**Kick-off: arc-welding robot arm**

Builders of welding cells for trailer and farm-machine makers want a floor-standing six-axis arm that drops onto the plinths they already own. They buy in small batches and judge an arm by its uptime. We plan 250 a year. The cabinet and the welding source are separate projects.

**Performance**
- Payload 15 kg, torch included, with its centre 60 mm ahead of the tool flange.
- Wrist centre reaches at least 1,550 mm from the upright axis.
- Swing at least ±150° about the upright axis, and torch tilt at least ±120°.
- At least 150°/s on the three main axes and 400°/s on the wrist axes.
- Repeatability ±0.15 mm.
- At most 270 kg with the torch, for the customers' hoists.

**Interfaces**
- Plinth 600 mm square, with six M16 on a 432 mm circle at 60°, 112.5° and 157.5° to each side of the rear, and two 16 mm dowels abeam on that circle.
- Tool flange to ISO 9409-1-40-4-M6.
- Liquid-cooled torch with a 44 mm grip.
- 400 V servo supply and 24 V control, through two size 10B rectangular connectors.

**Conditions**
- Two shifts a day, 5 to 45 °C, in spatter, fume and dust.
- Welding current must not return through the arm.
- A knocked torch must stop the robot without bending it.
- After a crash into the end of its swing, the arm must be repaired on its plinth.
- It must know its position after a month without power.
- ISO 10218-1 applies.

**Cost**
Aim for €15,000 per arm in parts and assembly, without torch and cabinet.

**Means**
We have milling, turning, grinding, gear cutting, sheet metal, welding, painting and assembly. Regular suppliers cover iron, steel and light-alloy foundries, forging, die casting, extrusion, plastics and rubber moulding, heat treatment, plating, circuit boards and drive components.

---

## What stretches the arm and what bends the wrist

Two poses set the drives. In the first, the arm lies level at full stretch and axis 2 carries everything. In the second, the wrist is bent square and axis 5 holds the payload.

I take 280 mm from axis 1 to axis 2, a 630 mm lower arm, and a forearm of 790 mm that lies 200 mm above axis 3. The wrist centre then reaches 280 + 630 + √(790² + 200²) = 1,725 mm. The tool flange lies 108 mm ahead of it, so the payload's centre is 168 mm from axis 5.

My estimates for the links, from base to wrist with torch, are 58, 79, 26, 37, 13 and 5 kg. The mass budget is 238 kg, which leaves 20 kg in reserve.

## Layout choices

| Question | Chosen | Rejected | Why it loses |
|---|---|---|---|
| Motor cables | Inside, through hollow joints | Loops outside | They hang in the spatter and catch on fixtures |
| Wrist motors | At the elbow, with shafts through the forearm | In the wrist | A motor is 124 mm long and the wrist 120 mm wide; moving two there would add 3.4 kg × 9.81 × 0.92 m = 31 N m at axis 2 |
| Wrist reducers | Last in each train | At the elbow, gears last | Gear play reaches the wire undivided |
| Moving links | Aluminium castings | Iron castings | Turning only 20 kg of aluminium into iron adds 33 kg and breaks the 270 kg limit |
| Weight of the arm | Carried by motor 2 | Balancer | The drive holds it, so a balancer only adds cost |
| End stop of axis 1 | Replaceable pin | Lug cast on the base | A broken lug means a new base |

The reducer question is settled by numbers. One wrist spur mesh has 0.06 mm of play at 12 mm radius, or 5 mrad. The wire's tip is about 465 mm from the wrist centre, so it would move 2.3 mm. A 50:1 reducer after the gears cuts that to 0.05 mm.

## Six drives against their loads

| Axis | Needed, N m | Rated / peak, N m | Drive |
|---|---|---|---|
| 1 | 1,500 to accelerate | 1,000 / 3,000 | 3 kW, gears 30:72, cycloidal 55:1 |
| 2 | 750 to hold | 1,000 / 3,000 | the same |
| 3 | 245 to hold | 420 / 1,050 | 1.5 kW, gears 28:56, cycloidal 63:1 |
| 4 | 25.5 to hold | 55 / 165 | 400 W, belt 48:60, strain wave 50:1 |
| 5 | 25.5 to hold | 27 / 69 | 400 W, belt 48:60, strain wave 50:1 |
| 6 | 7.4 to hold, payload 50 mm off axis | 21 / 44 | 400 W, strain wave 50:1 |

- **Axis 1:** about 190 kg m² with the rotor and gears, times 8 rad/s², which reaches full speed in 0.4 s.
- **Axis 2:** payload 237, elbow 229, tube 140, lower arm 77 and wrist 71 N m. If the whole 20 kg reserve sat at the elbow, the sum would be about 875 N m.
- **Axis 5:** 15 × 9.81 × 0.168 = 24.7 N m, plus just under 1 N m for the neck. The reducer sets the limit here, not the motor. Its 85 mm ring leaves 13.5 mm to the edge of the 112 mm wrist disc for a seal and screws.

Axes 1 and 2 share motor, gears and reducer, and the three wrist motors are alike. The cost aim decides this: fewer types, bought in larger numbers.

The cycloidal units' own bearings carry the links. At 3,000 N m of tilt, the worst of the nine M12 at axis 1 sees about 4 × 3,000 / (9 × 0.134) = 10 kN.

## Two shafts through one forearm

Axis 5 is driven by a 28 × 20 mm tube, and axis 6 by an 18 × 15 mm tube inside it. The outer one turns at 542/6 × 50 = 4,500 rpm. I estimate that it whirls at 6,300 rpm and the inner one at 6,100, which must be tested. A greased bronze bush at mid span keeps the tubes apart.

In the wrist, mitre gears turn both drives across. Four spur gears take axis 5 through the near cheek, in grease. A dry belt takes axis 6 through the far cheek. The far cheek is screwed on, because the tilting body has to enter from the side. Laminated shims set the bearings at assembly, so the milled parts need no matched depths.

The arm tube's wall is 8 mm over most of its length. I allow 700 N m at its root in a hard stop, which gives about 10 MPa against some 80 MPa of yield for A356 as cast, so strength does not set the wall.

## An end stop that bends first

At peak torque the drive pushes on the stop with 3,000 / 0.132 = 23 kN. The pin's 16 mm stem is meant to bend from about 27 kN and pass on 38 kN at most; these limits are still to be tested. But 23 kN on a 19 mm lever already gives 1,090 MPa at its root, above the 900 MPa yield of tempered 42CrMo4, so it would keep a slight set. At full speed the stretched arm brings 190 × 3.2² / 2 = 970 J, or 26 mm of travel at 38 kN, and the stem is only 32 mm high. Stem and sleeve must be sized for both before release. The pin sits in a holder that drops out below the base's deck. The fitter takes off the connector panel, opens the cable clamp and changes the holder, and the anchors stay tight.

Axes 2 and 3 stop on polyurethane buffers, on steel segments fixed to the reducer cases.

## Cables, position and welding current

Cables twist between clamps on either side of each of the three main joints. At axis 1 they lie loose over 1.34 m in two loops, so ±170° gives 127° per metre against a rating of 360.

Every motor has a brake and an absolute encoder. The backup battery lasts 19 Ah / 0.3 mA, about seven years. Apart from the torch, only the collision sensor is electrical ahead of the elbow. Its lead runs with the torch hoses, which are not part of the arm.

A 9 mm phenolic disc, glass-epoxy bushes and a glass-epoxy dowel separate the torch from the flange.

## Pieces, materials and processes at 250 a year

| Pieces | Material | Process | What it asks of the shape |
|---|---|---|---|
| Base | Ductile iron | Sand cast, milled | Open underside for one core |
| Turntable, lower arm, elbow, arm tube | A356 | Sand cast, milled | Draft, and mostly 3 mm of stock on machined faces |
| Torch bracket | A356 | Investment cast | Bored and slit afterwards |
| Two arm covers, rear cover | PC-ABS V0 | Injection moulded | Even wall, steel sleeves under the screws |
| Fork, far cheek, tilting body, caps, motor plates | 6061-T6 | Milled | Pockets a cutter can reach |
| Axis 4 flange, pulleys of axes 4 and 5 | 6061-T6 | Turned | Seats on one axis |
| Spur gears and pinions | 16MnCr5 | Hobbed, case-hardened | Room for the hob to run out |
| Long shafts, sleeves, spacers | C45 | Turned | Stepped seats |
| Input and flange shafts, tool flange, stop pin | 42CrMo4 | Turned | Stepped seats |
| Lids and panels | 5052-H32, S235 | Laser cut | Flat |

Sand patterns suit this volume; dies for castings of this size would not pay back. The wrist's housings are milled from stock and need no pattern or die. Motors, reducers, bearings, belts, mitre gears, seals, sensor and torch are bought.

## Building and servicing it

1. Fit the stop to the base. Build the turntable with both its drives, and bolt it on.
2. Add the lower arm, then the elbow with motors 3 and 4.
3. Bolt on the arm tube and slide the finished wrist in, shafts first.
4. Fit motors 5 and 6 from behind, under the rear cover.
5. Pull in the harness, close the covers, and mount sensor and torch.

The covers over axes 2 and 3 open onto the joint bolts. Each main joint is zeroed with a 6 mm gauge in notches on both links.

## Check against the brief

| Target | Verdict |
|---|---|
| 250 a year | Processes chosen for it; machine hours and mould costs to be worked out |
| 15 kg, 60 mm ahead | Not yet shown: axis 5 is tightest, at about 25.5 of 27 N m to hold, and close to 27 with the payload 50 mm off axis; the neck must be weighed and the mean torque of a welding cycle worked out |
| Reach 1,550 mm | Met: 1,725 mm |
| Swing ±150° | Met: ±170° |
| Tilt ±120° | Joint gives ±132°; met with the torch grip turned aside: 124 mm off axis 6, it passes the wrist by 124 − 22 − 60 = 42 mm. Facing the fork, grip and hoses would strike the forearm before 120°, so the controller holds axis 5 to 60° on that side until axis 6 has turned them 90° aside; the buyer must say whether that serves; the model only turns axis 6 first, and does not have the 60° limit. At 60° the grip's rear edge stands 55 × 0.87 + 127 × 0.5 − 60 = 51 mm off the forearm; whether the hoses can bend in that room is to be tested |
| 150 and 400°/s | Met: slowest 177 and 497°/s |
| ±0.15 mm | To be tested, once the play of all axes is summed: axis 5's three spur meshes alone give 3 × 0.047 = 0.14 mm at the wire |
| 270 kg | Met on budget: 238 kg; to be weighed |
| Plinth, flange, torch, supply | Met: 500 mm foot, M16 and dowels on 432 mm, flange 40-4-M6, 44 mm clamp, two 10B sockets |
| Two shifts, spatter, fume, dust, 5 to 45 °C | To be tested; life of reducers, bearings and belts, and motor heat at 45 °C, to be worked out |
| Current kept out of the arm | Insulated; resistance to be tested |
| Knocked torch | Sensor tips 4°, or 23 mm at the wire, and opens the stop loop; the speed from which the arm stops within that is to be worked out, then tested |
| Repair on the plinth | The stop comes out with the anchors tight; whether the turntable's cast tooth, which strikes the pin, outlasts 38 kN is to be worked out, the pin's stem and sleeve resized, and the bending load tested |
| Position after a month | Met: about seven years |
| ISO 10218-1 | Brakes on all six axes, hard stops on axes 1 to 3; assessment to be done |
| €15,000 | Not costed, which must be done before release; served by shared drives, sand castings and wrist housings milled from stock |

These weak spots remain:
- A tool longer than about 70 mm to its centre must weigh less than 15 kg.
- If the loops at axis 1 took no twist, the upright cables would see 346° per metre, close to their rating; a twisting test of the harness must settle it.
- The torch bracket's screw heads pass the fork by only about 2 mm at full tilt. They would strike it from about 133°, so the controller ends axis 5 at ±132°. An emergency stop could overrun that, so the range must shrink or the heads be sunk.
- The wrist axes turn one another slightly, and the controller must correct that.

design.py (build123d, millimetres) builds the pieces and their assembly, and ends with product, the parts list, where each made piece names the folder of its shop programs. Its other words: bodies: what moves as one, the first standing still; joins: how the copies of a body hold; joints: a tree, each at 0 in the pose drawn; couples: gears, screws, belts and cables; cables: drawn only; order: each copy with the way it comes from, and how far; show: about six seconds of the product at work; stands: false if it is held, hung or bolted down; mounted: what a wall, door or bench holds; yearly: how many are made in a year; spec: the ratings, loads, sizes and flows of such a product; drives: what moves each axis; tools: tool points with their payload; tolerances: datums, sizes and fits that matter, by piece. Part 1 of 5:

FILE: design.py
"""Six-axis arc-welding robot, 15 kg, with forked wrist, collision sensor and torch. The forearm points to -X."""

import math
from bisect import bisect
from functools import cache
from itertools import accumulate
from types import SimpleNamespace as Sizes

from build123d import *


# ---- Axes
SHOULDER_OFFSET, SHOULDER_HEIGHT = 280, 640
ARM_LENGTH, TUBE_RISE, FOREARM_LENGTH = 630, 200, 790
RANGES = {1: (-170, 170), 2: (-90, 125), 3: (-210, 80), 4: (-179, 179), 5: (-132, 132), 6: (-300, 300)}  # from 133 on axis 5, the torch bracket's screw heads would strike the fork
SPEEDS = {1: 184, 2: 184, 3: 177, 4: 497, 5: 542, 6: 528}
ROBOT_KG, TORCH_SET_KG, PAYLOAD_KG = 235, 3, 15  # the mass of sensor, bracket and torch is an estimate

# ---- Shop standards
PLAY, PRESS, LEAD_IN, DRAFT, STOCK = 0.04, 0.012, 0.5, 1.5, 3  # on diameter, a pilot's clearance and a press fit; chamfer of seats; degrees and machining stock on castings
LIGHT_PRESS, SLIP = 0.005, 0.01  # on diameter: the k5 seat of a small, fast bearing, and the play of a ring that slides on its seat
SHIM = Sizes(bought=1, gap=0.5, leaf=0.025)  # a laminated shim is bought thicker than its gap can be, and peeled until it is at most one leaf over the gap that is measured at assembly
PITCH = {3: 0.5, 4: 0.7, 5: 0.8, 6: 1, 8: 1.25, 10: 1.5, 12: 1.75}
CLEARANCE = {3: 3.4, 4: 4.5, 5: 5.5, 6: 6.6, 8: 9, 10: 11, 12: 13.5, 16: 18}
CAP_HEAD = {3: 5.5, 4: 7, 5: 8.5, 6: 10, 8: 13, 10: 16, 12: 18}
HEX_KEY = {3: 2.5, 4: 3, 5: 4, 6: 5, 8: 6, 10: 8, 12: 10}
BEARINGS = {"686": (6, 13, 5), "688": (8, 16, 5), "688A": (8, 16, 4), "698": (8, 19, 6), "6801": (12, 21, 5), "63801": (12, 21, 7), "6807": (35, 47, 7), "6905": (25, 42, 9),
            "71904": (20, 37, 9), "K08008": (80, 96, 8)}  # 71904 has angular contact, K08008 four-point contact; all that border on dry rooms have two contact seals
O_RING, O_RING_WIDTH, O_RING_DEPTH = 1.5, 2, 1.15  # the cord of the small static seals, and its groove
GREASE_PLUG = Sizes(d=10, pitch=1, length=8, taper=1 / 16, tight=0.06)  # DIN 906: its taper jams in the mouth of the port's thread
LOCK_WASHER = (4.3, 7, 0.5)  # serrated, under the M4 screws whose grip is short
LIMITER = Sizes(d=7, length=3, head=9, thick=0.5, press=0.04)  # a steel sleeve in each screw hole of the moulded covers takes the screw's force
EIGHTHS = [22.5 + 45 * k for k in range(8)]
ZERO_NOTCH, ZERO_DEPTH, ZERO_ANGLES = 6, 1.3, {1: 0, 2: 120, 3: 0}  # at an axis' zero, a 6 mm gauge slides into the notches of both links

# ---- Servo motors with shaft seal, absolute encoder and brake (20, 8 and 1.3 N m); key: width, and top from the axis (the small motor has a flat); plugs: for power and brake, and for the encoder
PLUG_M23 = Sizes(name="keyed round plug M23, 630 V 30 A or signal insert, with cable grip", d=26, length=42)
PLUG_M15 = Sizes(name="keyed round power plug M15, 630 V 14 A, 3 poles, earth and brake pair, with cable grip", d=18, length=30)
PLUG_M9 = Sizes(name="keyed round signal plug M9, 6 poles, with cable grip", d=12, length=22)
MOTOR_130 = Sizes(name="AC servo motor 130, 400 V 3 kW 9.5 N m 4500 rpm, with 24 V brake, absolute encoder and thermal protector", side=130, flange=14, length=234, brake=42, encoder=30, pilot=110, pilot_high=4,
                  circle=145, screw=8, shaft=24, shaft_length=45, key=(8, 15), rotor=68, plugs=(PLUG_M23, PLUG_M23), grams=(7400, 2900, 1500, 500))
MOTOR_100 = Sizes(name="AC servo motor 100, 400 V 1.5 kW 4.8 N m 4500 rpm, with 24 V brake, absolute encoder and thermal protector", side=100, flange=12, length=212, brake=38, encoder=28, pilot=95, pilot_high=3,
                  circle=115, screw=6, shaft=19, shaft_length=41, key=(6, 12), rotor=50, plugs=(PLUG_M23, PLUG_M23), grams=(4400, 1600, 900, 400))
MOTOR_60 = Sizes(name="AC servo motor 60, 400 V 400 W 1.27 N m 6000 rpm, with 24 V brake, absolute encoder and thermal protector", side=60, flange=7, length=124, brake=30, encoder=20, pilot=50, pilot_high=3,
                 circle=70, screw=5, shaft=14, shaft_length=30, key=None, rotor=28, plugs=(PLUG_M15, PLUG_M9), grams=(900, 330, 380, 90))

# ---- Hollow cycloidal drives of axes 1 and 2 (LARGE) and 3 (SMALL). Heights run inward from the output face, +X points to the pinion.
MODULE, BACKLASH, RECESS_DEPTH, SLEEVE_FLANGE, SLEEVE_SEAL_AT, CASE_WALL = 2, 0.1, 9, 4, 15, 12
# A stop is a steel segment on the case: its middle, span, screws and dowels in degrees, its screws' length, its buffers' thickness, and the span of the lug that meets them.
STOP_2 = Sizes(at=146.25, span=68, screws=(-22.5, 0, 22.5), dowels=(-11.25, 11.25), screw_length=70, buffer=18, lug=49)
STOP_3 = Sizes(at=105, span=30, screws=(0,), dowels=(-9.5, 9.5), screw_length=60, buffer=10, lug=20)
STOP_GAP, STOP_DOWEL, BUFFER = 1.5, 24, (20, 11)  # round a segment; its dowels' length; a buffer's face
LARGE = Sizes(name="hollow cycloidal reducer 220, 55:1, 1250 N m", ratio=55, grams=(6300, 7600, 1300), output=180, output_high=16, case=220, case_end=66, pilot=186, pilot_end=76, input=80, bore=62,
              recess=100, spigot_bore=80, bolt=12, bolt_circle=134, dowel=10, case_screw=8, case_screws=16, case_circle=202, case_screw_length=55, stop=STOP_2, ports=(150, 210), gear_from=98, gear_width=20,
              gear_teeth=72, pinion_teeth=30, pinion_hub=46, gear_screw=5, wall_from=124, motor_face=142, room=232, sleeve=55, sleeve_bore=49, seal=(70, 8), motor=MOTOR_130)
SMALL = Sizes(name="hollow cycloidal reducer 170, 63:1, 420 N m", ratio=63, grams=(3200, 3700, 700), output=136, output_high=14, case=170, case_end=56, pilot=142, pilot_end=64, input=62, bore=46,
              recess=74, spigot_bore=62, bolt=10, bolt_circle=96, dowel=8, case_screw=6, case_screws=12, case_circle=156, case_screw_length=50, stop=STOP_3, ports=(165, 240), gear_from=82, gear_width=18,
              gear_teeth=56, pinion_teeth=28, pinion_hub=40, gear_screw=4, wall_from=106, motor_face=122, room=186, sleeve=40, sleeve_bore=35, seal=(52, 7), motor=MOTOR_100)
BOLT_ANGLES = [group + step for group in (0, 120, 240) for step in (-28, 0, 28)]
DOWEL_ANGLE, JOINT_DOWEL, SMALL_DOWEL = 60, 24, 18  # these dowels are as long as their two blind holes, so that they cannot wander
WASHERS = {10: (10.5, 18, 1.6), 12: (13, 20, 2)}  # ISO 7092
AXIS_1_FACE, AXIS_2_FACE, AXIS_3_FACE = 205, -135, -122  # the output faces: z, y, y
MOTOR_2_DIP, MOTOR_3_DIP = 35, 65  # degrees below the rearward level

# ---- Harness clamps: each joint twists its cables between two of them. reach: from the bundle's middle to the shoulder of the stud
CLAMP_40, CLAMP_27, CLAMP_WIDTH, CLAMP_POST, CLAMP_STUD = Sizes(bore=40, reach=60), Sizes(bore=27, reach=28), 12, 14, 12
BASE_CLAMP_X, TURNTABLE_CLAMP, TURNTABLE_CLAMP_ANGLE, ELBOW_CLAMP = 152, (-70, 0, 417), 45, (0, 52, 56)
LOOP_BEND, LOOP_FLOOR, LOOP_HEAD = 52, 42, (-18, 0, 585)  # axis 1's slack loops: their radius, the height of the one in the base, and where the one in the turntable begins

# ---- Base
FOOT_D, FOOT_RIM, FOOT_ROOT, BARREL_D, BASE_TOP, BASE_WALL, BASE_DECK = 500, 11, 44, 336, 197, 14, 180
RING_D, BOX_HALF, BOX_TOP, BOX_FACE = 226, 154, 190, 233
ANCHOR_CIRCLE, ANCHOR_ANGLES, ANCHOR_SEAT, ANCHOR_POCKET, FOOT_DOWEL = 432, (60, 112.5, 157.5, 202.5, 247.5, 300), 19, 44, 16
PANEL, PANEL_Z, PANEL_WINDOW, PANEL_SCREWS, PANEL_THICK = (164, 124), 108, (128, 96), (148, 108), 4
SOCKET, SOCKET_INSERT, SOCKET_PITCH, SOCKET_CUTOUT, SOCKET_SCREWS = (43, 93, 29), 14, 76, (35, 65), (32, 83)  # bulkhead housing of size 10B, 58 wide over its lever
EARTH_SCREWS, LUG = [(7, -42), (-7, -42)], (7.5, 12)  # on the panel; how far a lug's barrel stands aside, and its height
BATTERY, BATTERY_AT, BATTERY_SCREWS = (36, 64, 36), (0, 4), 74  # behind the panel
# In a crash the stem of axis 1's stop pin bends, from 27 kN and with 38 kN at most. Its holder then comes down out of the deck with it, and out through the panel's window.
STOP_PIN = Sizes(circle=264, d=20, foot=160, seat=193, collar=(26, 4), stem=16, stem_from=201, top=233, sleeve=(15.5, 20, 30))
STOP_HOLDER = Sizes(length=68, width=30, play=0.2, flange=8, screws=84, thread=18)  # its window is long enough for a pin that is bent either way

# ---- Turntable. A row is a level, the circles (u, v, radius) that its outline wraps, and the length of the blend there.
SKIRT_D, SKIRT_FOOT, SKIRT_STOCK, TURNTABLE_WALL, DRUM_PAD = 326, 218, 5.5, 12, 816
DRUM_NEAR, DRUM_FAR, NECK_D, NECK_END = -85, 105, 252, -132
TRUNK = [(-280, 655, 160), (-92, 348, 62), (178, 400, 56), (180, 420, 60), (60, 490, 100), (-228, 748, 60)]
SKIRT_ROWS = [(SKIRT_FOOT, [(0, 0, 163), (7, -4, 156), (7, 4, 156)], 0), (245, [(0, 0, 163), (9, -5, 154), (9, 5, 154)], 18), (385, [(0, 0, 163), (142, -92, 48), (142, 72, 48)], 10),
              (452, [(0, -6, 132), (124, -84, 46), (124, 40, 46)], 8), (460, [(0, -2, 100), (116, -56, 30), (116, 30, 30)], 0)]
CHEEK_ROWS = [(-79, [(-280, 655, 156), (-91, 348, 57), (-80, 424, 54)], 0), (-116, [(-280, 640, NECK_D / 2 + 1), (-84, 384, 52), (-80, 424, 51)], 7),
              (NECK_END, [(-280, 640, NECK_D / 2), (-81, 416, 50), (-80, 424, 50)], 0)]
MOTOR_1_WELL, MOTOR_2_WINDOW = [(-62, -43, 28), (158, -43, 28), (158, 50, 28), (-62, 50, 28)], [(-280, 646, 98), (-186, 574, 92)]
CHEEK_CORE = [(-66, 0, 15), (-80, 0, 17), (-108, 1, 10), (-120, 2, 10)]  # y, the row that it follows, and how far inside
SIDE_POCKET = [(-48, 432, 6), (146, 432, 6), (34, 490, 10), (-48, 496, 6)]
DRUM_PLATE, DRUM_PLATE_PITCH, DRAIN_AT, EYE_X, SKIRT_VENT = (82, 112, 4), 38, (-20, 345), -350, (191, 231)  # the M12 at EYE_X takes an eye bolt; a vent's angle and height
STOP_TOOTH = Sizes(inner=117, outer=145.5, width=22, fillet=12, haunch=5, foot=220, root=238, root_width=50)  # it meets the stop pin at +-171 degrees
FEEDER_SCREWS = (80, 70, 0, 525)  # four M8 in the far side carry the wire feeder

# ---- Lower arm, from axis 2. A row is a height, the half width, the outer face's y and how full the section is.
ARM_BACK, ARM_FOOT_R, ARM_HEAD_R, ARM_WALL, COVER_WALL, COVER_GAP = -137, 120, 93, 12, 3.5, 0.5
ARM_ROWS = [(0, 120, -226, 4.6), (50, 113, -228, 4.3), (120, 104, -230, 4), (280, 98, -234, 3.6), (410, 94, -231, 3.5), (560, 92, -214, 3.4), (ARM_LENGTH, 93, -208, 3.2)]
ARM_PANEL, ARM_PANEL_Z, ARM_PANEL_FLOOR, ARM_STEPS = (84, 136), 346, -227, (247, 448)
COVER_POST, COVER_POST_SEAT = 21, 15  # the posts that take the covers' screws, and their spot faces
JACKING_ANGLES, JACKING_WELL = (169, 300), 6  # threads that push the arm off its spigots
HARNESS_Y, HARNESS_CLAMP_Z, ARM_EARTH = -187, 85, (49, 315)  # the last: radius and angle of the earth screw
LOWER_COVER = Sizes(outline=[(-90, -130, 4), (90, -130, 4), (90, -20, 4), (78, 116, 4), (-78, 116, 4), (-90, -20, 4)], screws=[(-83, -15, -190), (83, -15, -190), (0, 108, -220)],
                    window=[(0, 0, 78), (0, 46, 48)], seat=-155)
UPPER_COVER = Sizes(outline=[(-60, 566, 4), (60, 566, 4), (65, 660, 4), (65, 734, 4), (-65, 734, 4), (-65, 660, 4)], screws=[(-54, 671, -174), (54, 671, -174), (0, 574, -204)],
                    window=[(0, 629, 58), (0, 632, 57.5)], seat=-144)

# ---- Elbow, from axis 3
ELBOW_HALF, ELBOW_LEAN, ELBOW_WALL, ELBOW_REAR, ELBOW_PAD, BOSS_D, BOSS_END = 93, 2.2, 10, 128, 285, 202, -118
ELBOW_MIDDLE = [(-31, 270, 22), (0, -3, 139), (35, -76, 79), (110, 16, 22), (110, 275, 22)]
ELBOW_FLANK = [(-30, 268, 21), (0, -5, 133), (35, -74, 76), (110, 16, 21), (110, 271, 21)]
ELBOW_SIDE = [(-26, 264, 20), (2, -10, 116), (32, -66, 62), (110, 16, 20), (110, 264, 20)]
COLLAR_D, COLLAR_FACE, COLLAR_BORE, COLLAR_PLATE, COLLAR_PLATE_BORE, COLLAR_SCREW_CIRCLE = 184, -233, 162, 4, 153, 173
CHIN_HALF, CHIN_FOOT, CHIN_WALL, CHIN_BLEND, COLLAR_SCREW_ANGLES, CHIN_SCREWS = 54, 49, 8, 8, (30, 70, 110, 150, 190, 228, 312, 350), (100, 28, 0, 82)
LID, LID_X, LID_SCREWS, LID_SCREW_X, LID_WINDOW = (148, 126, 2), 45, (98, 108), 59, (72, 88)
REAR_WINDOW, REAR_WINDOW_Z = (138, 196), 142
GUARD_D, GUARD_THICK, GUARD_SCREW_CIRCLE, GUARD_SCREW_ANGLES = 176, 2, 163, (90, 180, 270)  # closes the window over motor 3
HOSE_SCREWS = (50, 50, 15, -205)  # four M6 in the far side carry the guide of the hose package
HOOD_END, HOOD_WALL, HOOD_SCREWS = 222, 3, [(y * k, z) for k in (-1, 1) for y, z in ((76, 33), (72, 240))]
HOOD_ROOT, HOOD_TIP = [(-70, 42, 20), (70, 42, 20), (60, 264, 20), (-60, 264, 20)], [(-61, 48, 20), (61, 48, 20), (58, 234, 20), (-58, 234, 20)]

# ---- Axis 4 and the wrist motors, from axis 3; none of it shows
WAVE_4 = Sizes(name="hollow strain wave reducer 32, 50:1, with crossed roller bearing", ratio=50, face=-202, output=115, circle=100, case=142, case_from=-186, seat=-171, case_circle=132,
               pilot=118, rear=-137, rear_circle=96, shaft=45, bore=36, shaft_end=-121, shaft_circle=40.5)
BELT_PITCH, BELT_LINE, BELT_BACK, GROOVE = 3, 0.38, 1.2, (2, 1.2)  # HTD 3M; a groove's width and depth
BELT_4 = Sizes(name="toothed belt HTD 384-3M-9", motor=48, driven=60, width=9, x=-80, distance=111)
BELT_5 = Sizes(name="toothed belt HTD 312-3M-9", motor=48, driven=60, width=9, x=69, distance=75)  # the outer shaft then runs at 4500 rpm at most, and would whirl at 6300
BELT_TRAVEL, NUT_M5 = 3, (8, 4.7)  # how far the slots of motors 4 and 5 reach each way, to slacken and tension their belts
MOTOR_4_FACE, MOTOR_4_ANGLE, MOTOR_4_PLATE, PILLAR_D, PILLAR_ANGLES = -103, -92.5, 10, 12, (45, 135, 225, 315)
MOTOR_PLATE_X, MOTOR_PLATE_THICK, MOTOR_PLATE_SCREWS = 78, 14, [(y, z) for y in (-54, 54) for z in (110, 200)]
MOTOR_PLATE_DOWELS = [(y, TUBE_RISE) for y in (-43, 43)]  # a round and a diamond pin set the plate's bearing in line with axis 4
BOARD, BOARD_Z, BOARD_SCREWS, BOARD_STANDOFF = (100, 38, 1.6), 70, (92, 30), 8
BOARD_SOCKETS = {"trunk": (26, -9), "motor 3": (-2, -10), "motor 4": (31, 3), "motor 5": (31, 12.5), "motor 6": (4, 12.5)}

# ---- Arm tube, from its rear face forward. A row is a distance, the half width and how full the section is.
TUBE_REAR, TUBE_FLANGE, TUBE_CIRCLE, TUBE_PILOT, TUBE_WALL, HEAD_HALF = -216, (149, 12), 135, 80, 8, 60
TUBE_ROWS = [(6, 59, 2), (20, 59.5, 2), (60, 61, 2.05), (110, 61, 2.15), (200, 57, 2.4), (300, 52.5, 2.9), (362, 50, 3.2), (384, 53, 3.8), (404, 58, 5), (430, 59.5, 6), (460, 60, 6.5)]
TUBE_PLATE, TUBE_PLATE_AT, TUBE_PLATE_PITCH, TUBE_FLAT = (23, 90, 2), 440, 70, 58
OUTER_SHAFT, INNER_SHAFT, SHAFT_END_X, COUPLING_SQUARE = (28, 20), (18, 15), 46, 8  # both tubes are bought straightened to 0.3; the inner runs at 4570 rpm at most, and they would whirl at 6100
STEADY = Sizes(bore=18.1, d=19.7, length=30)  # a greased bronze bush, bonded to the inner tube at mid span, bears in the outer tube before the two can touch
PULLEY_5_BORE, SQUARE_PLAY = 27, 0.12  # the play comes off the stub's square

# ---- Wrist, from its centre. Each axis has its reducer last, so that the play of the gears before it is divided by 50.
WRIST_R, FORK_ARM, FORK_GAP, CHEEK_FACE, CHEEK_END = 56, 40, 24.5, 53.5, 116.8
FORK_WEB, FORK_POCKET, FORK_FLOOR, FORK_FLANGE, FORK_SCREWS, FORK_SPIGOT = 63, 86, 21, (106, 117), 96, (58, 128)
FORK_RECESS = Sizes(half=28, start=44, high=11, deep=3, cutter=25)  # in the flange's front, between its screws
FORK_DOWEL_Z, FORK_PORT_X, CHEEK_SCREWS, CHEEK_DOWELS = -48, 98, [(x, k * z) for x, z in ((69, 15), (99, 31.5)) for k in (-1, 1)], [(111, -33), (111, 33)]  # the far cheek is screwed on
CHEEK_COVER = Sizes(high=6.5, skirt=1.3, edge=3, recess=(18, 1.5))
MAIN_SEAL, MAIN_SHIM_D = (106, 2.5), 95.5  # the room of an axial lip seal, which closes on the bearing's outer ring; the shim that holds both main bearings against their shoulders
CROSS_X, CROSS_BORE, CROSS_EARS, CROSS_HOUSING, CROSS_PIN_AT, FAR_BORE = 86, 36, 22.5, (26, 42, 46), 22.5, 24
SPUR = Sizes(module=1, teeth=24, idler=31, backlash=0.03, start=48.6, end=53.1)  # four gears in the near cheek's grease
GEAR_FLOOR, GEAR_PLATE, GEAR_PORT, GEAR_PIN_HEAD, GEAR_PIN_HOLE = 48, 4, (43, 21), (10, 0.8), 7.9
WRIST_BELT = Sizes(name="toothed belt HTD 270-3M-9", motor=32, driven=32, width=9, y=52.1)  # it runs dry in the far cheek, with 39 N of pull and 82 N at most
BELT_FLOOR, BELT_ROOF, BELT_FLANGE, BELT_SEAL = 46, 58, 0.8, (8, 15, 3)
IDLER_AT, IDLER_THROW = (43, 17.5), 2.5  # a ball bearing on an eccentric bush tensions the wrist belt
WAVE_5 = Sizes(name="flat strain wave reducer set 25, 50:1", size=25, ratio=50, d=85, ring=10, circle=75, cup=62, foot=31, top=GEAR_FLOOR, generator=(40, 46.5), boss=2.5, pilot=24, boss_circle=32, screw=4,
               grams=(130, 40, 70), ring_angles=EIGHTHS, sunk=3.2, spigot=None, angles=(0, 30, 60, 90, 120, 240, 270, 300, 330))  # nine of its twelve holes
WAVE_6 = Sizes(name="strain wave reducer set 17, 50:1, 21 N m", size=17, ratio=50, d=60, ring=6.5, circle=54, cup=42, foot=-40, top=-13.5, generator=(-20, -13.5), boss=2.4, pilot=16, boss_circle=22, screw=3,
               grams=(65, 25, 55), ring_angles=(60, 90, 120, 240, 270, 300), sunk=0, spigot=(48, 2), angles=12)  # it lies in the tilting body, and its heights run rearward
# Its circular spline is centred by the spigot, in a web of the body that is bored with the spindle's seat. Six screws pass notches in the web, and clamp it with two nut segments: 80 N m by friction.
RING_WEB, RING_NOTCH, RING_NOTCH_CIRCLE, NUT_SEGMENT = 4, 8.5, 53, Sizes(bore=46, d=61, half=20.5, foot=16, thick=5, room=6.5, cutter=40)
MITRE_32 = Sizes(module=1, teeth=32, face=5, front=13.5, back=19)
MITRE_20 = Sizes(module=1, teeth=20, face=4, front=8.2, back=12.5)
DRUM_HALF, NECK_HALF, NECK_ROUND, NECK_FRONT, NECK_CAP, CAP_SCREWS = 24, 24, 9, 80, 6, 34
LAND, JOURNAL_END, WAVE_BEARING, BARREL, BARREL_LEAD = 84, 32, (32, 37), 44, 30  # the last: degrees of the lead-in that takes the drum cap's O-ring
DRUM_CAP = Sizes(spigot=26, play=0.08, seat=33, screws=(18, 72), screw_seat=37, port=(0, 18))  # it closes the drum's back
WAVE_SHIM, INPUT_SHIM = (12, 15.8), (15, 18.8)  # bore and outside; each lies behind an outer ring, and is peeled until the wave generator's shaft has 0.025 to 0.05 of end play
NECK_BEARINGS, LOCK_NUT, NECK_BORE, NECK_SHIM_D, NECK_SEAL = (47, 64.5), (32, 6), 33, 36.8, (18, 26, 4)  # the nut preloads both bearings back to back
TOOL_FLANGE = Sizes(d=50, back=87, face=108, recess=25, circle=40, pin=6, bore=16, cross_pin=94)  # ISO 9409-1-40-4-M6
FLANGE_NOSE = TOOL_FLANGE.bore + 0.03  # the end of the flange shaft, which the tool flange is pressed onto

# ---- Sensor, bracket and torch, forward of the wrist centre
INSULATOR, SENSOR_NECK, SENSOR_D, SENSOR_RIM, SENSOR_END, BRACKET_CIRCLE = (53, 9), 58, 72, (80, 150, 157), 189, 66
SENSOR_CORE, SENSOR_BALL, SENSOR_PIVOT, SENSOR_TILT = 51, 54, 143, 4  # the housing carries the torch, and a knock tips it on the core against its spring
BUSH = (8, 11, 1.5)  # outside, length and collar of the bushes that insulate the sensor's screws; they end short of the insulator
BRACKET_BACK, BRACKET_FRONT, BRACKET_HALF = 119, 137, 37
BRACKET_BEVEL = 5  # between its screws, the plate's back edge is bevelled to clear the fork's flange at the ends of axis 5
TORCH_AT, TORCH_DIP, CLAMP_D, CLAMP_LENGTH, CLAMP_SLIT, CLAMP_SCREW_AT = (-197, 124), 10, 62, 28, 2, (-190, 84)
EAR_AT, EAR_HALF, EAR_GAP, BRACKET_SEAM = (-189, 51), 18, 9, [(-128, 36), (-146, 55)]
GRIP_D, GRIP_LENGTH, NUT, NECK_TUBE, NECK_RUN, NECK_BEND, NECK_RADIUS, NOZZLE = 44, 140, (54, 64), 23, 166, 35, 60, (25, 19, 86)
BRACKET_ARM = [(-126, 38, 7), (-168, 88, -8), (-180, 98, 3), (-204, 96, 3), (-194, 78, 10), (-143, 37, -4), (-133, 20, 2), (-121, 20, 2)]
MOTOR_PULLEY_AT = 23


# ---------------------------------------------------------------- Outlines and skins
def polar(radius, angle, u=0, v=0):
    return u + radius * math.cos(math.radians(angle)), v + radius * math.sin(math.radians(angle))


def around(d, angles):
    """Points on a bolt circle: at the angles given, or so many evenly spaced."""
    return [polar(d / 2, a) for a in ([360 * k / angles for k in range(angles)] if isinstance(angles, int) else angles)]


def corners(w, h, u=0, v=0):
    return [(u + a * w / 2, v + b * h / 2) for a, b in ((-1, -1), (1, -1), (1, 1), (-1, 1))]


def band(circles):
    """The outline that wraps circles (u, v, radius) anticlockwise; a negative radius rounds an inside corner."""
    pairs = list(zip(circles, [*circles[1:], circles[0]]))
    normals = [math.degrees(math.atan2(b[1] - a[1], b[0] - a[0]) - math.acos((a[2] - b[2]) / math.dist(a[:2], b[:2]))) for a, b in pairs]
    edges = []
    for k, ((u, v, r), b) in enumerate(pairs):
        start, end = normals[k - 1], normals[k]
        turn = (end - start) % 360 if r > 0 else -((start - end) % 360)
        edges.append(Edge.make_three_point_arc(*(polar(r, start + turn * f, u, v) for f in (0, 0.5, 1))))
        edges.append(Edge.make_line(polar(r, end, u, v), polar(b[2], end, *b[:2])))
    return Wire(edges)


def inset(circles, by):
    return [(u, v, r - by) for u, v, r in circles]


def oblong(w, h, r, u=0, v=0):
    return [(a, b, r) for a, b in corners(w - 2 * r, h - 2 * r, u, v)]


def patch(circles, on=Plane.XY):
    return on * Face(band(circles))


def disc(d, on=Plane.XY, at=(0, 0)):
    return on * (Pos(*at) * Face(Wire.make_circle(d / 2)))


def sector(inner, outer, span, on=Plane.XY):
    """Part of a ring, evenly about +X."""
    inside, outside = ([polar(r, k * span / 2) for k in (-1, 0, 1)] for r in (inner, outer))
    return on * Face(Wire([Edge.make_three_point_arc(*outside), Edge.make_line(outside[2], inside[2]), Edge.make_three_point_arc(*inside[::-1]), Edge.make_line(inside[0], outside[0])]))


def polygon(points, on=Plane.XY):
    return on * Face(Wire.make_polygon(points))


def level(z):
    return Plane.XY.offset(z)


def side(y):
    """The plane at y, with u along X and v along Z; it faces -Y."""
    return Plane.XZ.offset(-y)


def front(x):
    """The plane at x, with u along Y and v along Z; it faces +X."""
    return Plane.YZ.offset(x)


def skin(rows, plane):
    """A solid through rows (level, circles, blend): straight from row to row, rounded over the blend's length at each."""
    def between(a, b, f):
        return a[0] + (b[0] - a[0]) * f, [tuple(p + (q - p) * f for p, q in zip(c, d)) for c, d in zip(a[1], b[1])]

    def step(a, b):
        return math.hypot(b[0] - a[0], max(math.dist(c[:2], d[:2]) + abs(c[2] - d[2]) for c, d in zip(a[1], b[1])))

    runs, last = [], rows[0]
    for a, b, c in zip(rows, rows[1:], rows[2:]):
        start, end = between(b, a, b[2] / step(a, b)), between(b, c, b[2] / step(b, c))
        runs.append([last, start])
        if b[2]:
            runs.append([between(between(start, b, f), between(b, end, f), f) for f in (0, 0.25, 0.5, 0.75, 1)])
        last = end
    runs.append([last, rows[-1]])
    wires = [[plane(row[0]) * band(row[1]) for row in run] for run in runs]
    faces = [face for run in wires for face in Shell.make_loft(run, ruled=len(run) == 2).faces()]
    return Solid(Shell([Face(wires[0][0]), *faces, Face(wires[-1][-1])])).fix()


def drafted(circles, plane, start, end, angle=DRAFT):
    """A prism that narrows from start to end."""
    return skin([(start, circles, 0), (end, inset(circles, abs(end - start) * math.tan(math.radians(angle))), 0)], plane)


def arch(half, high, full):
    """Half a superellipse from (half, 0) over (0, high), leaning in by the draft."""
    lean = min(math.tan(math.radians(DRAFT)) * abs(high), 0.6 * half)
    turns = [k * math.pi / 400 for k in range(401)]
    rise = [math.sin(t) ** (2 / full) if 0 < k < 400 else 0 for k, t in enumerate(turns)]
    fine = [Vector((half - lean * r) * math.copysign(abs(math.cos(t)) ** (2 / full), math.cos(t)), high * r) for t, r in zip(turns, rise)]
    run = [0, *accumulate((b - a).length for a, b in zip(fine, fine[1:]))]
    spots = [(bisect(run, s := run[-1] * k / 12) - 1, s) for k in range(1, 12)]
    points = [fine[0], *(fine[i] + (fine[i + 1] - fine[i]) * ((s - run[i]) / (run[i + 1] - run[i])) for i, s in spots), fine[-1]]
    ways = [Vector(-lean, way * high).normalized() * (run[-1] / 12) for way in (1, -1)]
    return Edge.make_spline(points, ways, parameters=list(range(13)), scale=False)


def even(rows, count):
    """Rows at even steps, on curves that pass through the given ones and never overshoot them."""
    steps = [math.dist(a[:3], b[:3]) for a, b in zip(rows, rows[1:])]
    rates = [[(v - u) / h for u, v in zip(a, b)] for a, b, h in zip(rows, rows[1:], steps)]
    slopes = [rates[0], *([2 * p * q / (p + q) if p * q > 0 else 0 for p, q in zip(a, b)] for a, b in zip(rates, rates[1:])), rates[-1]]
    out = []
    for i in range(count):
        s, k = i * sum(steps) / (count - 1), 0
        while k < len(steps) - 1 and s > steps[k]:
            s, k = s - steps[k], k + 1
        t, h = s / steps[k], steps[k]
        out.append([(1 + 2 * t) * (1 - t) ** 2 * a + t * (1 - t) ** 2 * h * p + t * t * (3 - 2 * t) * b + t * t * (t - 1) * h * q for a, b, p, q in zip(rows[k], rows[k + 1], slopes[k], slopes[k + 1])])
    return out


def broken(points):
    """The corners of a half section (radius, z); a third number chamfers that corner."""
    out = []
    for a, b, c in zip([points[-1], *points], points, [*points[1:], points[0]]):
        out += [tuple(p + (q - p) * b[2] / math.dist(b[:2], n[:2]) for p, q in zip(b[:2], n[:2])) for n in (a, c)] if len(b) > 2 else [b]
    return out


def half_section(points):
    return polygon(broken(points), Plane.XZ)


def spun(points, at=Location()):
    """A half section turned about the Z axis of a place."""
    return at * Solid.revolve(half_section(points), 360, Axis.Z)


def rod(d, start, end, at=Location()):
    return at * Solid.make_cylinder(d / 2, abs(end - start), level(min(start, end)))


def brick(x, y, z, at=Location()):
    """A block from and to along each axis."""
    return at * Solid.make_box(x[1] - x[0], y[1] - y[0], z[1] - z[0], Plane((x[0], y[0], z[0])))


def cut(*solids):
    add(list(solids), mode=Mode.SUBTRACT, clean=False)


def along(axis, at=(0, 0, 0), x=None):
    """A place whose Z lies along axis."""
    return Location(Plane(at, x_dir=x or ((0, 1, 0) if abs(axis[0]) > 0.9 else (1, 0, 0)), z_dir=axis))


def on(place, points, z=0):
    return [tuple((place * Pos(u, v, z)).position) for u, v in points]


def way(place, direction=(0, 0, 1)):
    return tuple((place * Pos(*direction)).position - place.position)


# ---------------------------------------------------------------- Holes
def holes(points, into, d, depth, kind="drill", through=True, counterbore=None, countersink=None, above=0, pitch=None):
    """Like holes that start at points and run along into; above is the height of the metal that a counterbore clears over them, and pitch that of a fine thread."""
    return Sizes(points=points, into=into, d=d, depth=depth, kind=kind, through=through, counterbore=counterbore, countersink=countersink, above=above, pitch=pitch or PITCH.get(d))


def tapped(points, into, size, depth, through=False):
    return holes(points, into, size, depth, "tap", through)


def plug_ports(points, into, depth):
    return holes(points, into, GREASE_PLUG.d, depth, "tap", pitch=GREASE_PLUG.pitch)


def reamed(points, into, d, depth, through=False):
    return holes(points, into, d, depth, "ream", through)


def pilot_hole(h):
    """Diameter and full depth of the drill that goes first."""
    if h.kind in ("drill", "spot face"):
        return h.d, h.depth
    d, more = (round(h.d - h.pitch + 0.01, 1), 2 * h.pitch) if h.kind == "tap" else (round(h.d - 0.2, 1), 1)
    return d, h.depth + (0 if h.through else more)


def drill(groups):
    """Cuts the holes from the piece that is being built."""
    tools = []
    for h in groups:
        d, depth = pilot_hole(h)
        mouth = [(h.d / 2, 0)]
        if h.counterbore:
            mouth = [(h.counterbore[0] / 2, -h.above), (h.counterbore[0] / 2, h.counterbore[1]), (h.d / 2, h.counterbore[1])]
        if h.countersink:
            mouth = [(h.countersink / 2, 0), (h.d / 2, (h.countersink - h.d) / 2)]
        tip = [(0, h.depth)] if h.through else [*([(d / 2, h.depth), (d / 2, depth)] if depth > h.depth else []), (0, depth + d / 2 / math.tan(math.radians(70)))]
        tool = spun([(0, mouth[0][1]), *mouth, (h.d / 2, h.depth), *tip])
        tools += [along(h.into, p) * tool for p in h.points]
    cut(*tools)


def pocket(at, outline, high, island=0, air=0, fit=False, lead=0):
    """A milled place. Its floor is the XY plane of at, the cutter comes from +Z, and outline is a diameter or circles.
    island: a round boss that stays; air: a hole that is there already; lead: the height of the mouth, which is chamfered."""
    return Sizes(at=at, outline=outline, high=high, island=island, air=air, fit=fit, lead=lead)


def mill(pockets):
    """Cuts the pockets from the piece that is being built."""
    tools = []
    for p in pockets:
        if isinstance(p.outline, list):
            tool = Solid.extrude(patch(p.outline), (0, 0, p.high))
            tools.append(p.at * (tool - rod(p.island, -1, p.high + 1) if p.island else tool))
        else:
            r, hub = p.outline / 2, p.island / 2
            wall = [(r, p.lead - LEAD_IN), (r + LEAD_IN, p.lead), (r + LEAD_IN, p.high)] if p.lead and not hub else [(r, p.high)]
            boss = [(hub - LEAD_IN, p.high), (hub - LEAD_IN, p.lead), (hub, p.lead - LEAD_IN)] if p.lead and hub else [(hub, p.high)]
            tools.append(spun([(hub, 0), (r, 0), *wall, *boss], p.at))
    cut(*tools)


def zero_notch(at, start, end):
    """A notch along X, in a face that is the XY plane of at."""
    return pocket(at * Pos(0, 0, -ZERO_DEPTH), [(u, 0, ZERO_NOTCH / 2) for u in (start, end)], ZERO_DEPTH + 0.1)


def rim_notch(at, radius, length, depth=ZERO_DEPTH):
    """A notch that runs down from the XY plane of at, in the rim on its +Y."""
    return pocket(at * Pos(0, 0, -length), [(0, radius - depth + ZERO_NOTCH / 2 + v, ZERO_NOTCH / 2) for v in (0, 3)], length + 0.1)


def threads(groups):
    return [{"male": False, "d": h.d, "pitch": h.pitch, "from": list(p), "to": list(Vector(p) + Vector(h.into) * h.depth)} for h in groups if h.kind == "tap" for p in h.points]


X, Y, Z, BACK_X, BACK_Y, DOWN = (1, 0, 0), (0, 1, 0), (0, 0, 1), (-1, 0, 0), (0, -1, 0), (0, 0, -1)
HERE, OVER = Location(), Rot(180, 0, 0)

# ---------------------------------------------------------------- Where the links and drives stand
ARM = Pos(-SHOULDER_OFFSET, 0, SHOULDER_HEIGHT)
ELBOW = ARM * Pos(0, 0, ARM_LENGTH)
AXIS_4 = along(X, (0, 0, TUBE_RISE))  # in the elbow
WRIST = ELBOW * Pos(-FOREARM_LENGTH, 0, TUBE_RISE)
TUBE = ELBOW * Pos(TUBE_REAR, 0, TUBE_RISE)
TUBE_LENGTH = FOREARM_LENGTH + TUBE_REAR - FORK_FLANGE[1]
DRIVE_1 = Pos(0, 0, AXIS_1_FACE)
DRIVE_2 = ARM * along(Y, (0, AXIS_2_FACE, 0)) * Rot(0, 0, MOTOR_2_DIP)
DRIVE_3 = along(Y, (0, AXIS_3_FACE, 0)) * Rot(0, 0, MOTOR_3_DIP)  # in the elbow
OUTPUT_2 = along(Y, (0, AXIS_2_FACE, 0)) * Rot(0, 0, 90)  # in the lower arm
OUTPUT_3 = along(Y, (0, AXIS_3_FACE, ARM_LENGTH)) * Rot(0, 0, -90)  # in the lower arm
NEAR_CHEEK, FAR_CHEEK, FORWARD = along(BACK_Y), along(Y), along(BACK_X)  # in the wrist
TORCH = Pos(TORCH_AT[0], 0, TORCH_AT[1]) * Rot(0, -TORCH_DIP, 0) * along(BACK_X, x=DOWN)  # in the wrist


# ---------------------------------------------------------------- What the three main joints have in common
def centre_distance(drive):
    return MODULE * (drive.gear_teeth + drive.pinion_teeth) / 2


def motor_pad(drive, by):
    side = drive.motor.side
    return oblong(side + 2 * by, side + 2 * by, round(0.23 * side) + by, centre_distance(drive))


def pinion_room(drive, by=0):
    return [(u, 0, MODULE * drive.pinion_teeth / 2 + 10 + by) for u in (0, centre_distance(drive))]


def drive_block(drive, at):
    """The gear case, the pinion's shroud and the motor pad inside a housing."""
    top = drive.motor_face + STOCK
    return [at * drafted(motor_pad(drive, 1), level, drive.wall_from, top, 1), at * drafted(pinion_room(drive, 11), level, drive.gear_from - 23, drive.wall_from + 3),
            spun([(0, drive.case_end - 3), (drive.pilot / 2 + 18, drive.case_end - 3), (drive.pilot / 2 + 16, drive.case_end + 24), (drive.pilot / 2 + 9, drive.case_end + 31),
                  (drive.pilot / 2 + 8, drive.wall_from + CASE_WALL, 4), (drive.seal[0] / 2 + 18, drive.wall_from + CASE_WALL), (drive.seal[0] / 2 + 12, top - 0.5), (0, top - 0.5)], at)]


def motor_room(drive, at):
    """The room that a motor's flange needs over its pad."""
    side = drive.motor.side
    return at * drafted(oblong(side + 6, side + 6, side / 8 + 3, centre_distance(drive)), level, drive.motor_face - 3, drive.motor_face + 24, -1)


def drive_neck(drive, at, foot):
    """The wall round a reducer's room; foot is how far it spreads onto the housing's side."""
    r = drive.room / 2
    return spun([(0, 0), (r + foot, 0), (r + foot, drive.case_end + 14 - foot), (r + 2, drive.case_end + 12), (0, drive.case_end + 12)], at)


def drive_cavity(drive, at, mouth, room):
    """The cored room of reducer and gears, from the height mouth inward. The pinion's way in widens for the motor's spigot only within the pad, so the shroud stays closed."""
    offset, bore = centre_distance(drive), drive.pilot / 2 - STOCK
    pinion, motor, step = MODULE * drive.pinion_teeth / 2 + 8, drive.motor.pilot / 2 - STOCK, drive.motor_face - 9
    with BuildPart() as cavity:
        add(spun([(0, mouth), (room / 2 + 1, mouth), (room / 2, drive.case_end - STOCK, 3), (bore, drive.case_end - STOCK), (bore - 1, drive.wall_from - 4), (bore - 4, drive.wall_from - 0.5), (0, drive.wall_from - 0.5)]))
        add(drafted(pinion_room(drive), level, drive.gear_from - 4, drive.wall_from - 1))
        add(spun([(0, drive.wall_from - 3), (pinion, drive.wall_from - 3), (pinion, step), (motor, step), (motor, drive.motor_face + 2 * STOCK), (0, drive.motor_face + 2 * STOCK)], Pos(offset, 0)))
        add(rod(drive.sleeve - 3, drive.wall_from - 3, drive.motor_face + 2 * STOCK))
    return at * cavity.part


def drive_pockets(drive, at):
    motor, offset, wall = drive.motor, centre_distance(drive), drive.motor_face - drive.wall_from
    reach = drive.pilot_end + 2 - drive.case_end
    return [pocket(at * Pos(0, 0, drive.case_end) * OVER, drive.case + 4, STOCK + 1, air=drive.pilot - 2 * STOCK),
            pocket(at * Pos(0, 0, drive.pilot_end + 2) * OVER, drive.pilot, reach + 1, air=drive.pilot - 2 * STOCK - 2, fit=True, lead=reach),
            pocket(at * Pos(0, 0, drive.motor_face), motor_pad(drive, 2), STOCK + 1, air=motor.pilot - 2 * STOCK),
            pocket(at * Pos(0, 0, drive.motor_face), drive.seal[0] + 30, STOCK + 1, air=drive.sleeve - 3),
            pocket(at * Pos(offset, 0, drive.motor_face - 6), motor.pilot, 7, air=motor.pilot - 2 * STOCK, fit=True),
            pocket(at * Pos(offset, 0, drive.motor_face - O_RING_DEPTH), motor.pilot + 4, O_RING_DEPTH + 0.5, air=motor.pilot - 2 * STOCK),
            pocket(at * Pos(0, 0, drive.motor_face - drive.seal[1]), drive.seal[0], drive.seal[1] + 1, air=drive.sleeve - 3, fit=True, lead=drive.seal[1]),
            pocket(at * Pos(0, 0, drive.wall_from - 1), drive.sleeve + 3, wall, air=drive.sleeve - 3)]


def grease_ports(drive, at):
    return plug_ports(on(at, around(drive.pilot - 34, drive.ports), drive.wall_from + CASE_WALL + 1), way(at, DOWN), CASE_WALL + 2)


def case_screw_angles(drive):
    return [(k + 0.5) * 360 / drive.case_screws for k in range(drive.case_screws)]


def case_screw_points(drive):
    return around(drive.case_circle, case_screw_angles(drive))


def motor_screw_points(motor):
    return around(motor.circle, (45, 135, 225, 315))


def motor_holes(drive, at):
    return tapped(on(at * Pos(centre_distance(drive), 0), motor_screw_points(drive.motor), drive.motor_face), way(at, DOWN), drive.motor.screw, drive.motor_face - drive.wall_from + 1, True)


def drive_holes(drive, at):
    return [tapped(on(at, case_screw_points(drive), drive.case_end), way(at), drive.case_screw, drive.case_screw + 12), motor_holes(drive, at)]


def lug_angle(drive, axis, turn):
    """Where a link's lug stands, in its reducer's plane, so that it lies opposite the stop segment at mid range."""
    return drive.stop.at + 180 - turn * sum(RANGES[axis]) / 2


def stop_outline(drive):
    return sector(drive.output / 2 + STOP_GAP, drive.room / 2 - 2, drive.stop.span)


def stop_holes(drive):
    thick, size = drive.output_high - STOP_GAP, drive.case_screw
    return [holes(on(HERE, around(drive.case_circle, drive.stop.screws)), Z, CLEARANCE[size], thick, counterbore=(CAP_HEAD[size] + 1, size + 0.5)),
            reamed(on(HERE, around(drive.case_circle, drive.stop.dowels)), Z, drive.dowel, thick, True)]


def make_stop_segment(drive):
    with BuildPart() as segment:
        extrude(stop_outline(drive), drive.output_high - STOP_GAP, dir=Z)
        drill(stop_holes(drive))
    return segment.part


def clamp_place(at, post, run):
    """A harness clamp: the bundle passes at, along run, and the stud points along post."""
    return along(tuple(-c for c in post), at, run)


def clamp_boss(at, clamp, high):
    return spun([(0, -clamp.reach), (11, -clamp.reach, 1), (12.5, -clamp.reach - high), (0, -clamp.reach - high)], at)


def clamp_thread(at, clamp):
    return tapped(on(at, [(0, 0)], -clamp.reach), way(at, DOWN), 8, CLAMP_STUD + 2)


def output_pockets(drive, at, d, seat):
    """The face, spigot and cable bore that take a reducer's output flange."""
    return [pocket(at, d, 4 + STOCK + 1, island=drive.recess - PLAY, fit=True, lead=4), pocket(at * Pos(0, 0, 4), drive.recess + 6, STOCK + 1, air=drive.spigot_bore - 2 * STOCK),
            pocket(at * Pos(0, 0, -seat - 6), drive.spigot_bore, seat + 11, air=drive.spigot_bore - 2 * STOCK, lead=seat + 10)]


def output_holes(drive, at, seat):
    return [holes(on(at, around(drive.bolt_circle, BOLT_ANGLES), -seat), way(at), CLEARANCE[drive.bolt], seat + 1, counterbore=(WASHERS[drive.bolt][1] + 1, 0), above=6),
            reamed(on(at, around(drive.bolt_circle, [DOWEL_ANGLE])), way(at, DOWN), drive.dowel, JOINT_DOWEL / 2)]


LUGS = {2: lug_angle(LARGE, 2, -1) + MOTOR_2_DIP - 90, 3: lug_angle(SMALL, 3, 1) + MOTOR_3_DIP + 90}
CLAMP_IN_BASE, CLAMP_IN_TURNTABLE = clamp_place((BASE_CLAMP_X, 0, PANEL_Z), Z, X), clamp_place(TURNTABLE_CLAMP, DOWN, (*polar(1, TURNTABLE_CLAMP_ANGLE), 0))
CLAMP_IN_ARM, CLAMP_IN_ELBOW = clamp_place((0, HARNESS_Y, HARNESS_CLAMP_Z), Y, Z), clamp_place(ELBOW_CLAMP, BACK_Y, Z)

# ---------------------------------------------------------------- Base
STOP_PIN_AT, STOP_SCREWS = Pos(0, STOP_PIN.circle / 2), around(STOP_HOLDER.screws, 2)
STOP_WINDOW = [(k * (STOP_HOLDER.length - STOP_HOLDER.width) / 2, 0, STOP_HOLDER.width / 2) for k in (-1, 1)]
STOP_BOSS = [(*STOP_SCREWS[1], 11), *inset(STOP_WINDOW, -10), (*STOP_SCREWS[0], 11), *((u, 25, 11) for u, _ in STOP_SCREWS)]  # under the deck, and into the barrel's wall


def box_outline(by=0):
    """Plan of the connector box: straight sides, and a back that follows the floor flange."""
    return inset([(20, -BOX_HALF + 30, 30), (170, -BOX_HALF + 18, 18), (212, -72, 24), (212, 72, 24), (170, BOX_HALF - 18, 18), (20, BOX_HALF - 30, 30)], by)


@cache
def base_body():
    foot, barrel, ring, top = FOOT_D / 2, BARREL_D / 2, RING_D / 2, AXIS_1_FACE + STOCK
    with BuildPart() as body:
        with BuildSketch(Plane.XZ) as section:
            Polygon((0, -STOCK), (foot, -STOCK), (foot - 0.5, FOOT_RIM), (barrel + 3, FOOT_ROOT), (barrel - 1, BASE_TOP), (ring, BASE_TOP), (ring - 1, top), (LARGE.recess / 2 + 4, top),
                    (LARGE.recess / 2 + 3, top + 4), (0, top + 4), align=None)
            for height, radius, beyond in ((FOOT_RIM, 4, 0), (FOOT_ROOT, 10, 0), (BASE_TOP, 6, ring)):
                fillet([v for v in section.vertices() if abs(v.Y - height) < 0.01 and v.X > beyond + 1], radius)
        revolve(axis=Axis.Z)
        add(skin([(4, box_outline(-4), 0), (BOX_TOP, box_outline(0), 7), (BOX_TOP, box_outline(10), 0)], level))
        cut(*(Rot(0, 0, a) * drafted(oblong(ANCHOR_POCKET + 4, ANCHOR_POCKET, 8, ANCHOR_CIRCLE / 2 + 2), level, ANCHOR_SEAT + 2, FOOT_ROOT, -4) for a in ANCHOR_ANGLES))
    return body.part


@cache
def base_room():
    inside, bore = BARREL_D / 2 - BASE_WALL, LARGE.spigot_bore / 2 - STOCK
    with BuildPart() as room:
        with BuildSketch(Plane.XZ) as section:
            Polygon((0, -STOCK - 1), (inside + 22, -STOCK - 1), (inside + 21, 12), (inside + 3, 24), (inside - 2, BASE_DECK), (bore + 1, BASE_DECK), (bore, AXIS_1_FACE + 8), (0, AXIS_1_FACE + 8), align=None)
            fillet([v for v in section.vertices() if v.Y > 10 and v.X > inside - 3], 8)
        revolve(axis=Axis.Z)
        add(skin([(-STOCK - 0.5, box_outline(BASE_WALL - 3), 0), (BOX_TOP - BASE_WALL - 4, box_outline(BASE_WALL - 1), 0), (BOX_TOP - BASE_WALL - 2, box_outline(BASE_WALL + 1), 0)], level))
        cut(clamp_boss(CLAMP_IN_BASE, CLAMP_40, 14), STOP_PIN_AT * drafted(STOP_BOSS, level, BASE_DECK + 1, STOP_PIN.foot, 4))
    return room.part


PANEL_AT = along(X, (BOX_FACE, 0, PANEL_Z))
BASE_SEAT, DECK_DRAINS = AXIS_1_FACE - BASE_DECK - 2, around(266, 6)


def base_pockets():
    return [pocket(OVER, FOOT_D + 4, STOCK + 1, air=BARREL_D), *output_pockets(LARGE, DRIVE_1, RING_D + 4, BASE_SEAT),
            pocket(PANEL_AT, oblong(PANEL[0] + 4, PANEL[1] + 4, 10), 9), pocket(PANEL_AT * Pos(0, 0, -12), oblong(*PANEL_WINDOW, 10), 13),
            zero_notch(Pos(0, 0, BASE_TOP) * Rot(0, 0, ZERO_ANGLES[1]), SKIRT_D / 2 - 15, BARREL_D / 2),
            pocket(STOP_PIN_AT * Pos(0, 0, STOP_PIN.foot - 2), STOP_WINDOW, BASE_TOP - STOP_PIN.foot + 3)]


def base_holes():
    anchors, dowels, boss = around(ANCHOR_CIRCLE, ANCHOR_ANGLES), around(ANCHOR_CIRCLE, (90, 270)), BASE_TOP - STOP_PIN.foot
    return [*output_holes(LARGE, DRIVE_1, BASE_SEAT), holes(on(HERE, anchors), Z, CLEARANCE[16], ANCHOR_SEAT + 3), reamed(on(HERE, dowels), Z, FOOT_DOWEL, ANCHOR_SEAT + 10, True),
            holes(on(HERE, anchors + dowels, FOOT_ROOT), DOWN, 36, FOOT_ROOT - ANCHOR_SEAT, "spot face"), tapped(on(PANEL_AT, corners(*PANEL_SCREWS)), BACK_X, 5, 14, True),
            holes(on(STOP_PIN_AT, STOP_SCREWS, BASE_TOP), DOWN, 6, boss, "tap", counterbore=(7, boss - STOP_HOLDER.thread)), clamp_thread(CLAMP_IN_BASE, CLAMP_40),
            holes(on(HERE, DECK_DRAINS, BASE_DECK), Z, 8, BASE_TOP - BASE_DECK + 1)]


def make_base():
    with BuildPart() as base:
        add(base_body())
        cut(base_room())
        mill(base_pockets())
        drill(base_holes())
    return base.part


def stop_pin_section():
    p, (collar, thick) = STOP_PIN, STOP_PIN.collar
    return [(0, p.foot), (p.d / 2 + 0.015, p.foot, 1), (p.d / 2 + 0.015, p.seat), (collar / 2, p.seat), (collar / 2, p.seat + thick - 1), (p.d / 2, p.seat + thick), (p.stem / 2, p.stem_from),
            (p.stem / 2, p.top, 1), (0, p.top)]


def make_stop_pin():
    return make_turned(stop_pin_section())


STOP_KEY, STOP_FLANGE_AT = inset(STOP_WINDOW, STOP_HOLDER.play / 2), STOP_PIN.foot - STOP_HOLDER.flange
STOP_FLANGE = [(*STOP_SCREWS[1], 8), *inset(STOP_WINDOW, -1), (*STOP_SCREWS[0], 8), *inset(STOP_WINDOW, -1)[::-1]]


def stop_holder_holes():
    return [reamed([(0, 0, STOP_PIN.seat)], DOWN, STOP_PIN.d, STOP_PIN.seat - STOP_FLANGE_AT, True), holes(on(HERE, STOP_SCREWS, STOP_PIN.foot), DOWN, CLEARANCE[6], STOP_HOLDER.flange)]


def make_stop_holder():
    """Its key passes the blow to the window's ends; the screws only hold it up."""
    with BuildPart() as holder:
        extrude(patch(STOP_KEY, level(STOP_PIN.foot)), STOP_PIN.seat - STOP_PIN.foot, dir=Z)
        chamfer(holder.edges().group_by(Axis.Z)[-1], LEAD_IN)
        extrude(patch(STOP_FLANGE, level(STOP_FLANGE_AT)), STOP_HOLDER.flange, dir=Z)
        drill(stop_holder_holes())
    return holder.part


# ---------------------------------------------------------------- Turntable
@cache
def turntable_body():
    pad = DRUM_PAD + STOCK
    with BuildPart() as body:
        add(skin([(DRUM_NEAR, inset(TRUNK, 18), 0), (DRUM_NEAR, inset(TRUNK, 2.5), 9), (0, TRUNK, 0), (DRUM_FAR, inset(TRUNK, 3), 14), (DRUM_FAR, inset(TRUNK, 24), 0)], side))
        add(skin([(SKIRT_FOOT - SKIRT_STOCK, *SKIRT_ROWS[0][1:]), *SKIRT_ROWS[1:]], level))
        fillet(body.edges(Select.NEW), 10)
        add(skin(CHEEK_ROWS, side), clean=False)
        add(skin([(790, oblong(DRUM_PLATE[0] + 24, DRUM_PLATE[1] + 20, 12, -SHOULDER_OFFSET), 0), (pad, oblong(DRUM_PLATE[0] + 2, DRUM_PLATE[1] + 2, 4, -SHOULDER_OFFSET), 0)], level), clean=False)
        add(skin([(785, [(EYE_X - 6, 0, 16), (-316, -38, 8), (-316, 38, 8)], 0), (DRUM_PAD - 4, [(EYE_X - 2, 0, 11), (-316, -28, 4), (-316, 28, 4)], 0)], level), clean=False)
    return body.part


def turntable_windows(beyond=0):
    """The well of motor 1, the window of motor 2 and the side pocket."""
    return [Solid.extrude(patch(MOTOR_1_WELL, level(420)), (0, 0, 320)), Solid.extrude(patch(MOTOR_2_WINDOW, side(70)), (0, DRUM_FAR - 68 + beyond, 0)), Solid.extrude(patch(SIDE_POCKET, side(-60)), (0, -57, 0))]


def stop_tooth():
    """It hangs inside the skirt, opposite the base's stop pin, and spreads into the skirt's wall and into its root."""
    t, wall = STOP_TOOTH, -STOP_TOOTH.outer

    def outline(half):
        right = [(half + 2 * t.fillet, wall - 12, 3), (half + 2 * t.fillet, wall - 3, 3), (half + t.fillet, wall + t.fillet, -t.fillet), (half - 3, -t.inner - 3.5, 3)]
        return [*right, *((-u, v, r) for u, v, r in right[::-1])]

    tooth = skin([(t.foot, outline(t.width / 2), 0), (t.root - t.haunch, outline(t.width / 2 + 0.1), 3), (t.root + 1, outline(t.width / 2 + t.haunch + 1), 0)], level)
    return tooth + drafted(oblong(t.root_width, 44, 3, 0, -t.inner - 22), level, AXIS_1_FACE + LARGE.case_end, t.root, 0.5)


@cache
def turntable_room():
    wall, floor = TURNTABLE_WALL, AXIS_1_FACE + LARGE.case_end + 11
    shelf = [(floor - 6, [(0, 0, 163 - wall), (46, -28, 103), (46, 24, 103)], 0), (385, inset(SKIRT_ROWS[2][1], wall + 1), 0), (444, inset(SKIRT_ROWS[3][1], wall - 2), 0)]
    with BuildPart() as room:
        add(skin([(DRUM_NEAR + wall, inset(TRUNK, wall + 8), 0), (DRUM_NEAR + wall + 6, inset(TRUNK, wall + 2), 0), (DRUM_FAR - wall - 8, inset(TRUNK, wall + 2), 0), (DRUM_FAR - wall, inset(TRUNK, wall + 10), 0)], side))
        add(skin(shelf, level), clean=False)
        add(skin([(y, inset(CHEEK_ROWS[row][1], by), 0) for y, row, by in CHEEK_CORE], side), clean=False)
        add(motor_room(LARGE, DRIVE_1), clean=False)
        add(Solid.extrude(patch(oblong(DRUM_PLATE[0] - wall, DRUM_PLATE[1] - wall, 8, -SHOULDER_OFFSET), level(DRUM_PAD - wall - 1)), (0, 0, -20)), clean=False)  # the drum's pad is cored out
        cut(rod(500, 200, floor), drive_neck(LARGE, DRIVE_2, 15))
        for block in (*drive_block(LARGE, DRIVE_1), *drive_block(LARGE, DRIVE_2)):
            cut(block)
        cut(clamp_boss(CLAMP_IN_TURNTABLE, CLAMP_40, 18), spun([(0, DRUM_PAD - 36), (12, DRUM_PAD - 36, 2), (15, DRUM_PAD), (0, DRUM_PAD)], Pos(EYE_X, 0)))
        skirt = drive_cavity(LARGE, DRIVE_1, SKIRT_FOOT - AXIS_1_FACE - SKIRT_STOCK - 1, SKIRT_D - 2 * wall - 8) - stop_tooth()
        for more in (*turntable_windows(), skirt, drive_cavity(LARGE, DRIVE_2, NECK_END - AXIS_2_FACE - 1, LARGE.room)):
            add(more, clean=False)
    return room.part


DRUM_TOP, TURNTABLE_PORTS = Pos(-SHOULDER_OFFSET, 0, DRUM_PAD), [grease_ports(LARGE, at) for at in (DRIVE_1, DRIVE_2)]
DRUM_POCKET = pocket(DRUM_TOP, oblong(DRUM_PLATE[0] + 20, DRUM_PLATE[1] + 20, 12), STOCK + 1)
DRUM_HOLES = [tapped(on(DRUM_TOP, around(DRUM_PLATE_PITCH, (90, 270))), DOWN, 4, 8), tapped([(EYE_X, 0, DRUM_PAD - 4)], DOWN, 12, 23)]
SKIRT_DRAINS = [holes([(DRAIN_AT[0], -SKIRT_D / 2 - 2, DRAIN_AT[1])], Y, 18, 22), holes([(*polar(SKIRT_D / 2 + 1, SKIRT_VENT[0]), SKIRT_VENT[1])], (*polar(-1, SKIRT_VENT[0]), 0), 3, 19)]
TURNTABLE_CLAMP_THREAD = clamp_thread(CLAMP_IN_TURNTABLE, CLAMP_40)
FEEDER_THREADS = tapped([(x, DRUM_FAR, z) for x, z in corners(*FEEDER_SCREWS)], BACK_Y, 8, TURNTABLE_WALL + 1, True)


def turntable_pockets():
    return [pocket(Pos(0, 0, SKIRT_FOOT) * OVER, SKIRT_D + 6, SKIRT_STOCK + 1, air=SKIRT_D - 36), *drive_pockets(LARGE, DRIVE_1), *drive_pockets(LARGE, DRIVE_2), DRUM_POCKET,
            zero_notch(Pos(0, 0, SKIRT_FOOT) * Rot(0, 0, ZERO_ANGLES[1]) * OVER, SKIRT_D / 2 - 16, SKIRT_D / 2 + 1),
            zero_notch(along(Y, (-SHOULDER_OFFSET, NECK_END, SHOULDER_HEIGHT)) * Rot(0, 0, ZERO_ANGLES[2]) * OVER, LARGE.room / 2, NECK_D / 2 + 1)]


def turntable_holes():
    return [*drive_holes(LARGE, DRIVE_1), *drive_holes(LARGE, DRIVE_2), *DRUM_HOLES]


def make_turntable():
    with BuildPart() as turntable:
        add(turntable_body(), clean=False)
        cut(turntable_room())
        mill(turntable_pockets())
        drill([*turntable_holes(), *TURNTABLE_PORTS, *SKIRT_DRAINS, TURNTABLE_CLAMP_THREAD, FEEDER_THREADS])
    return turntable.part
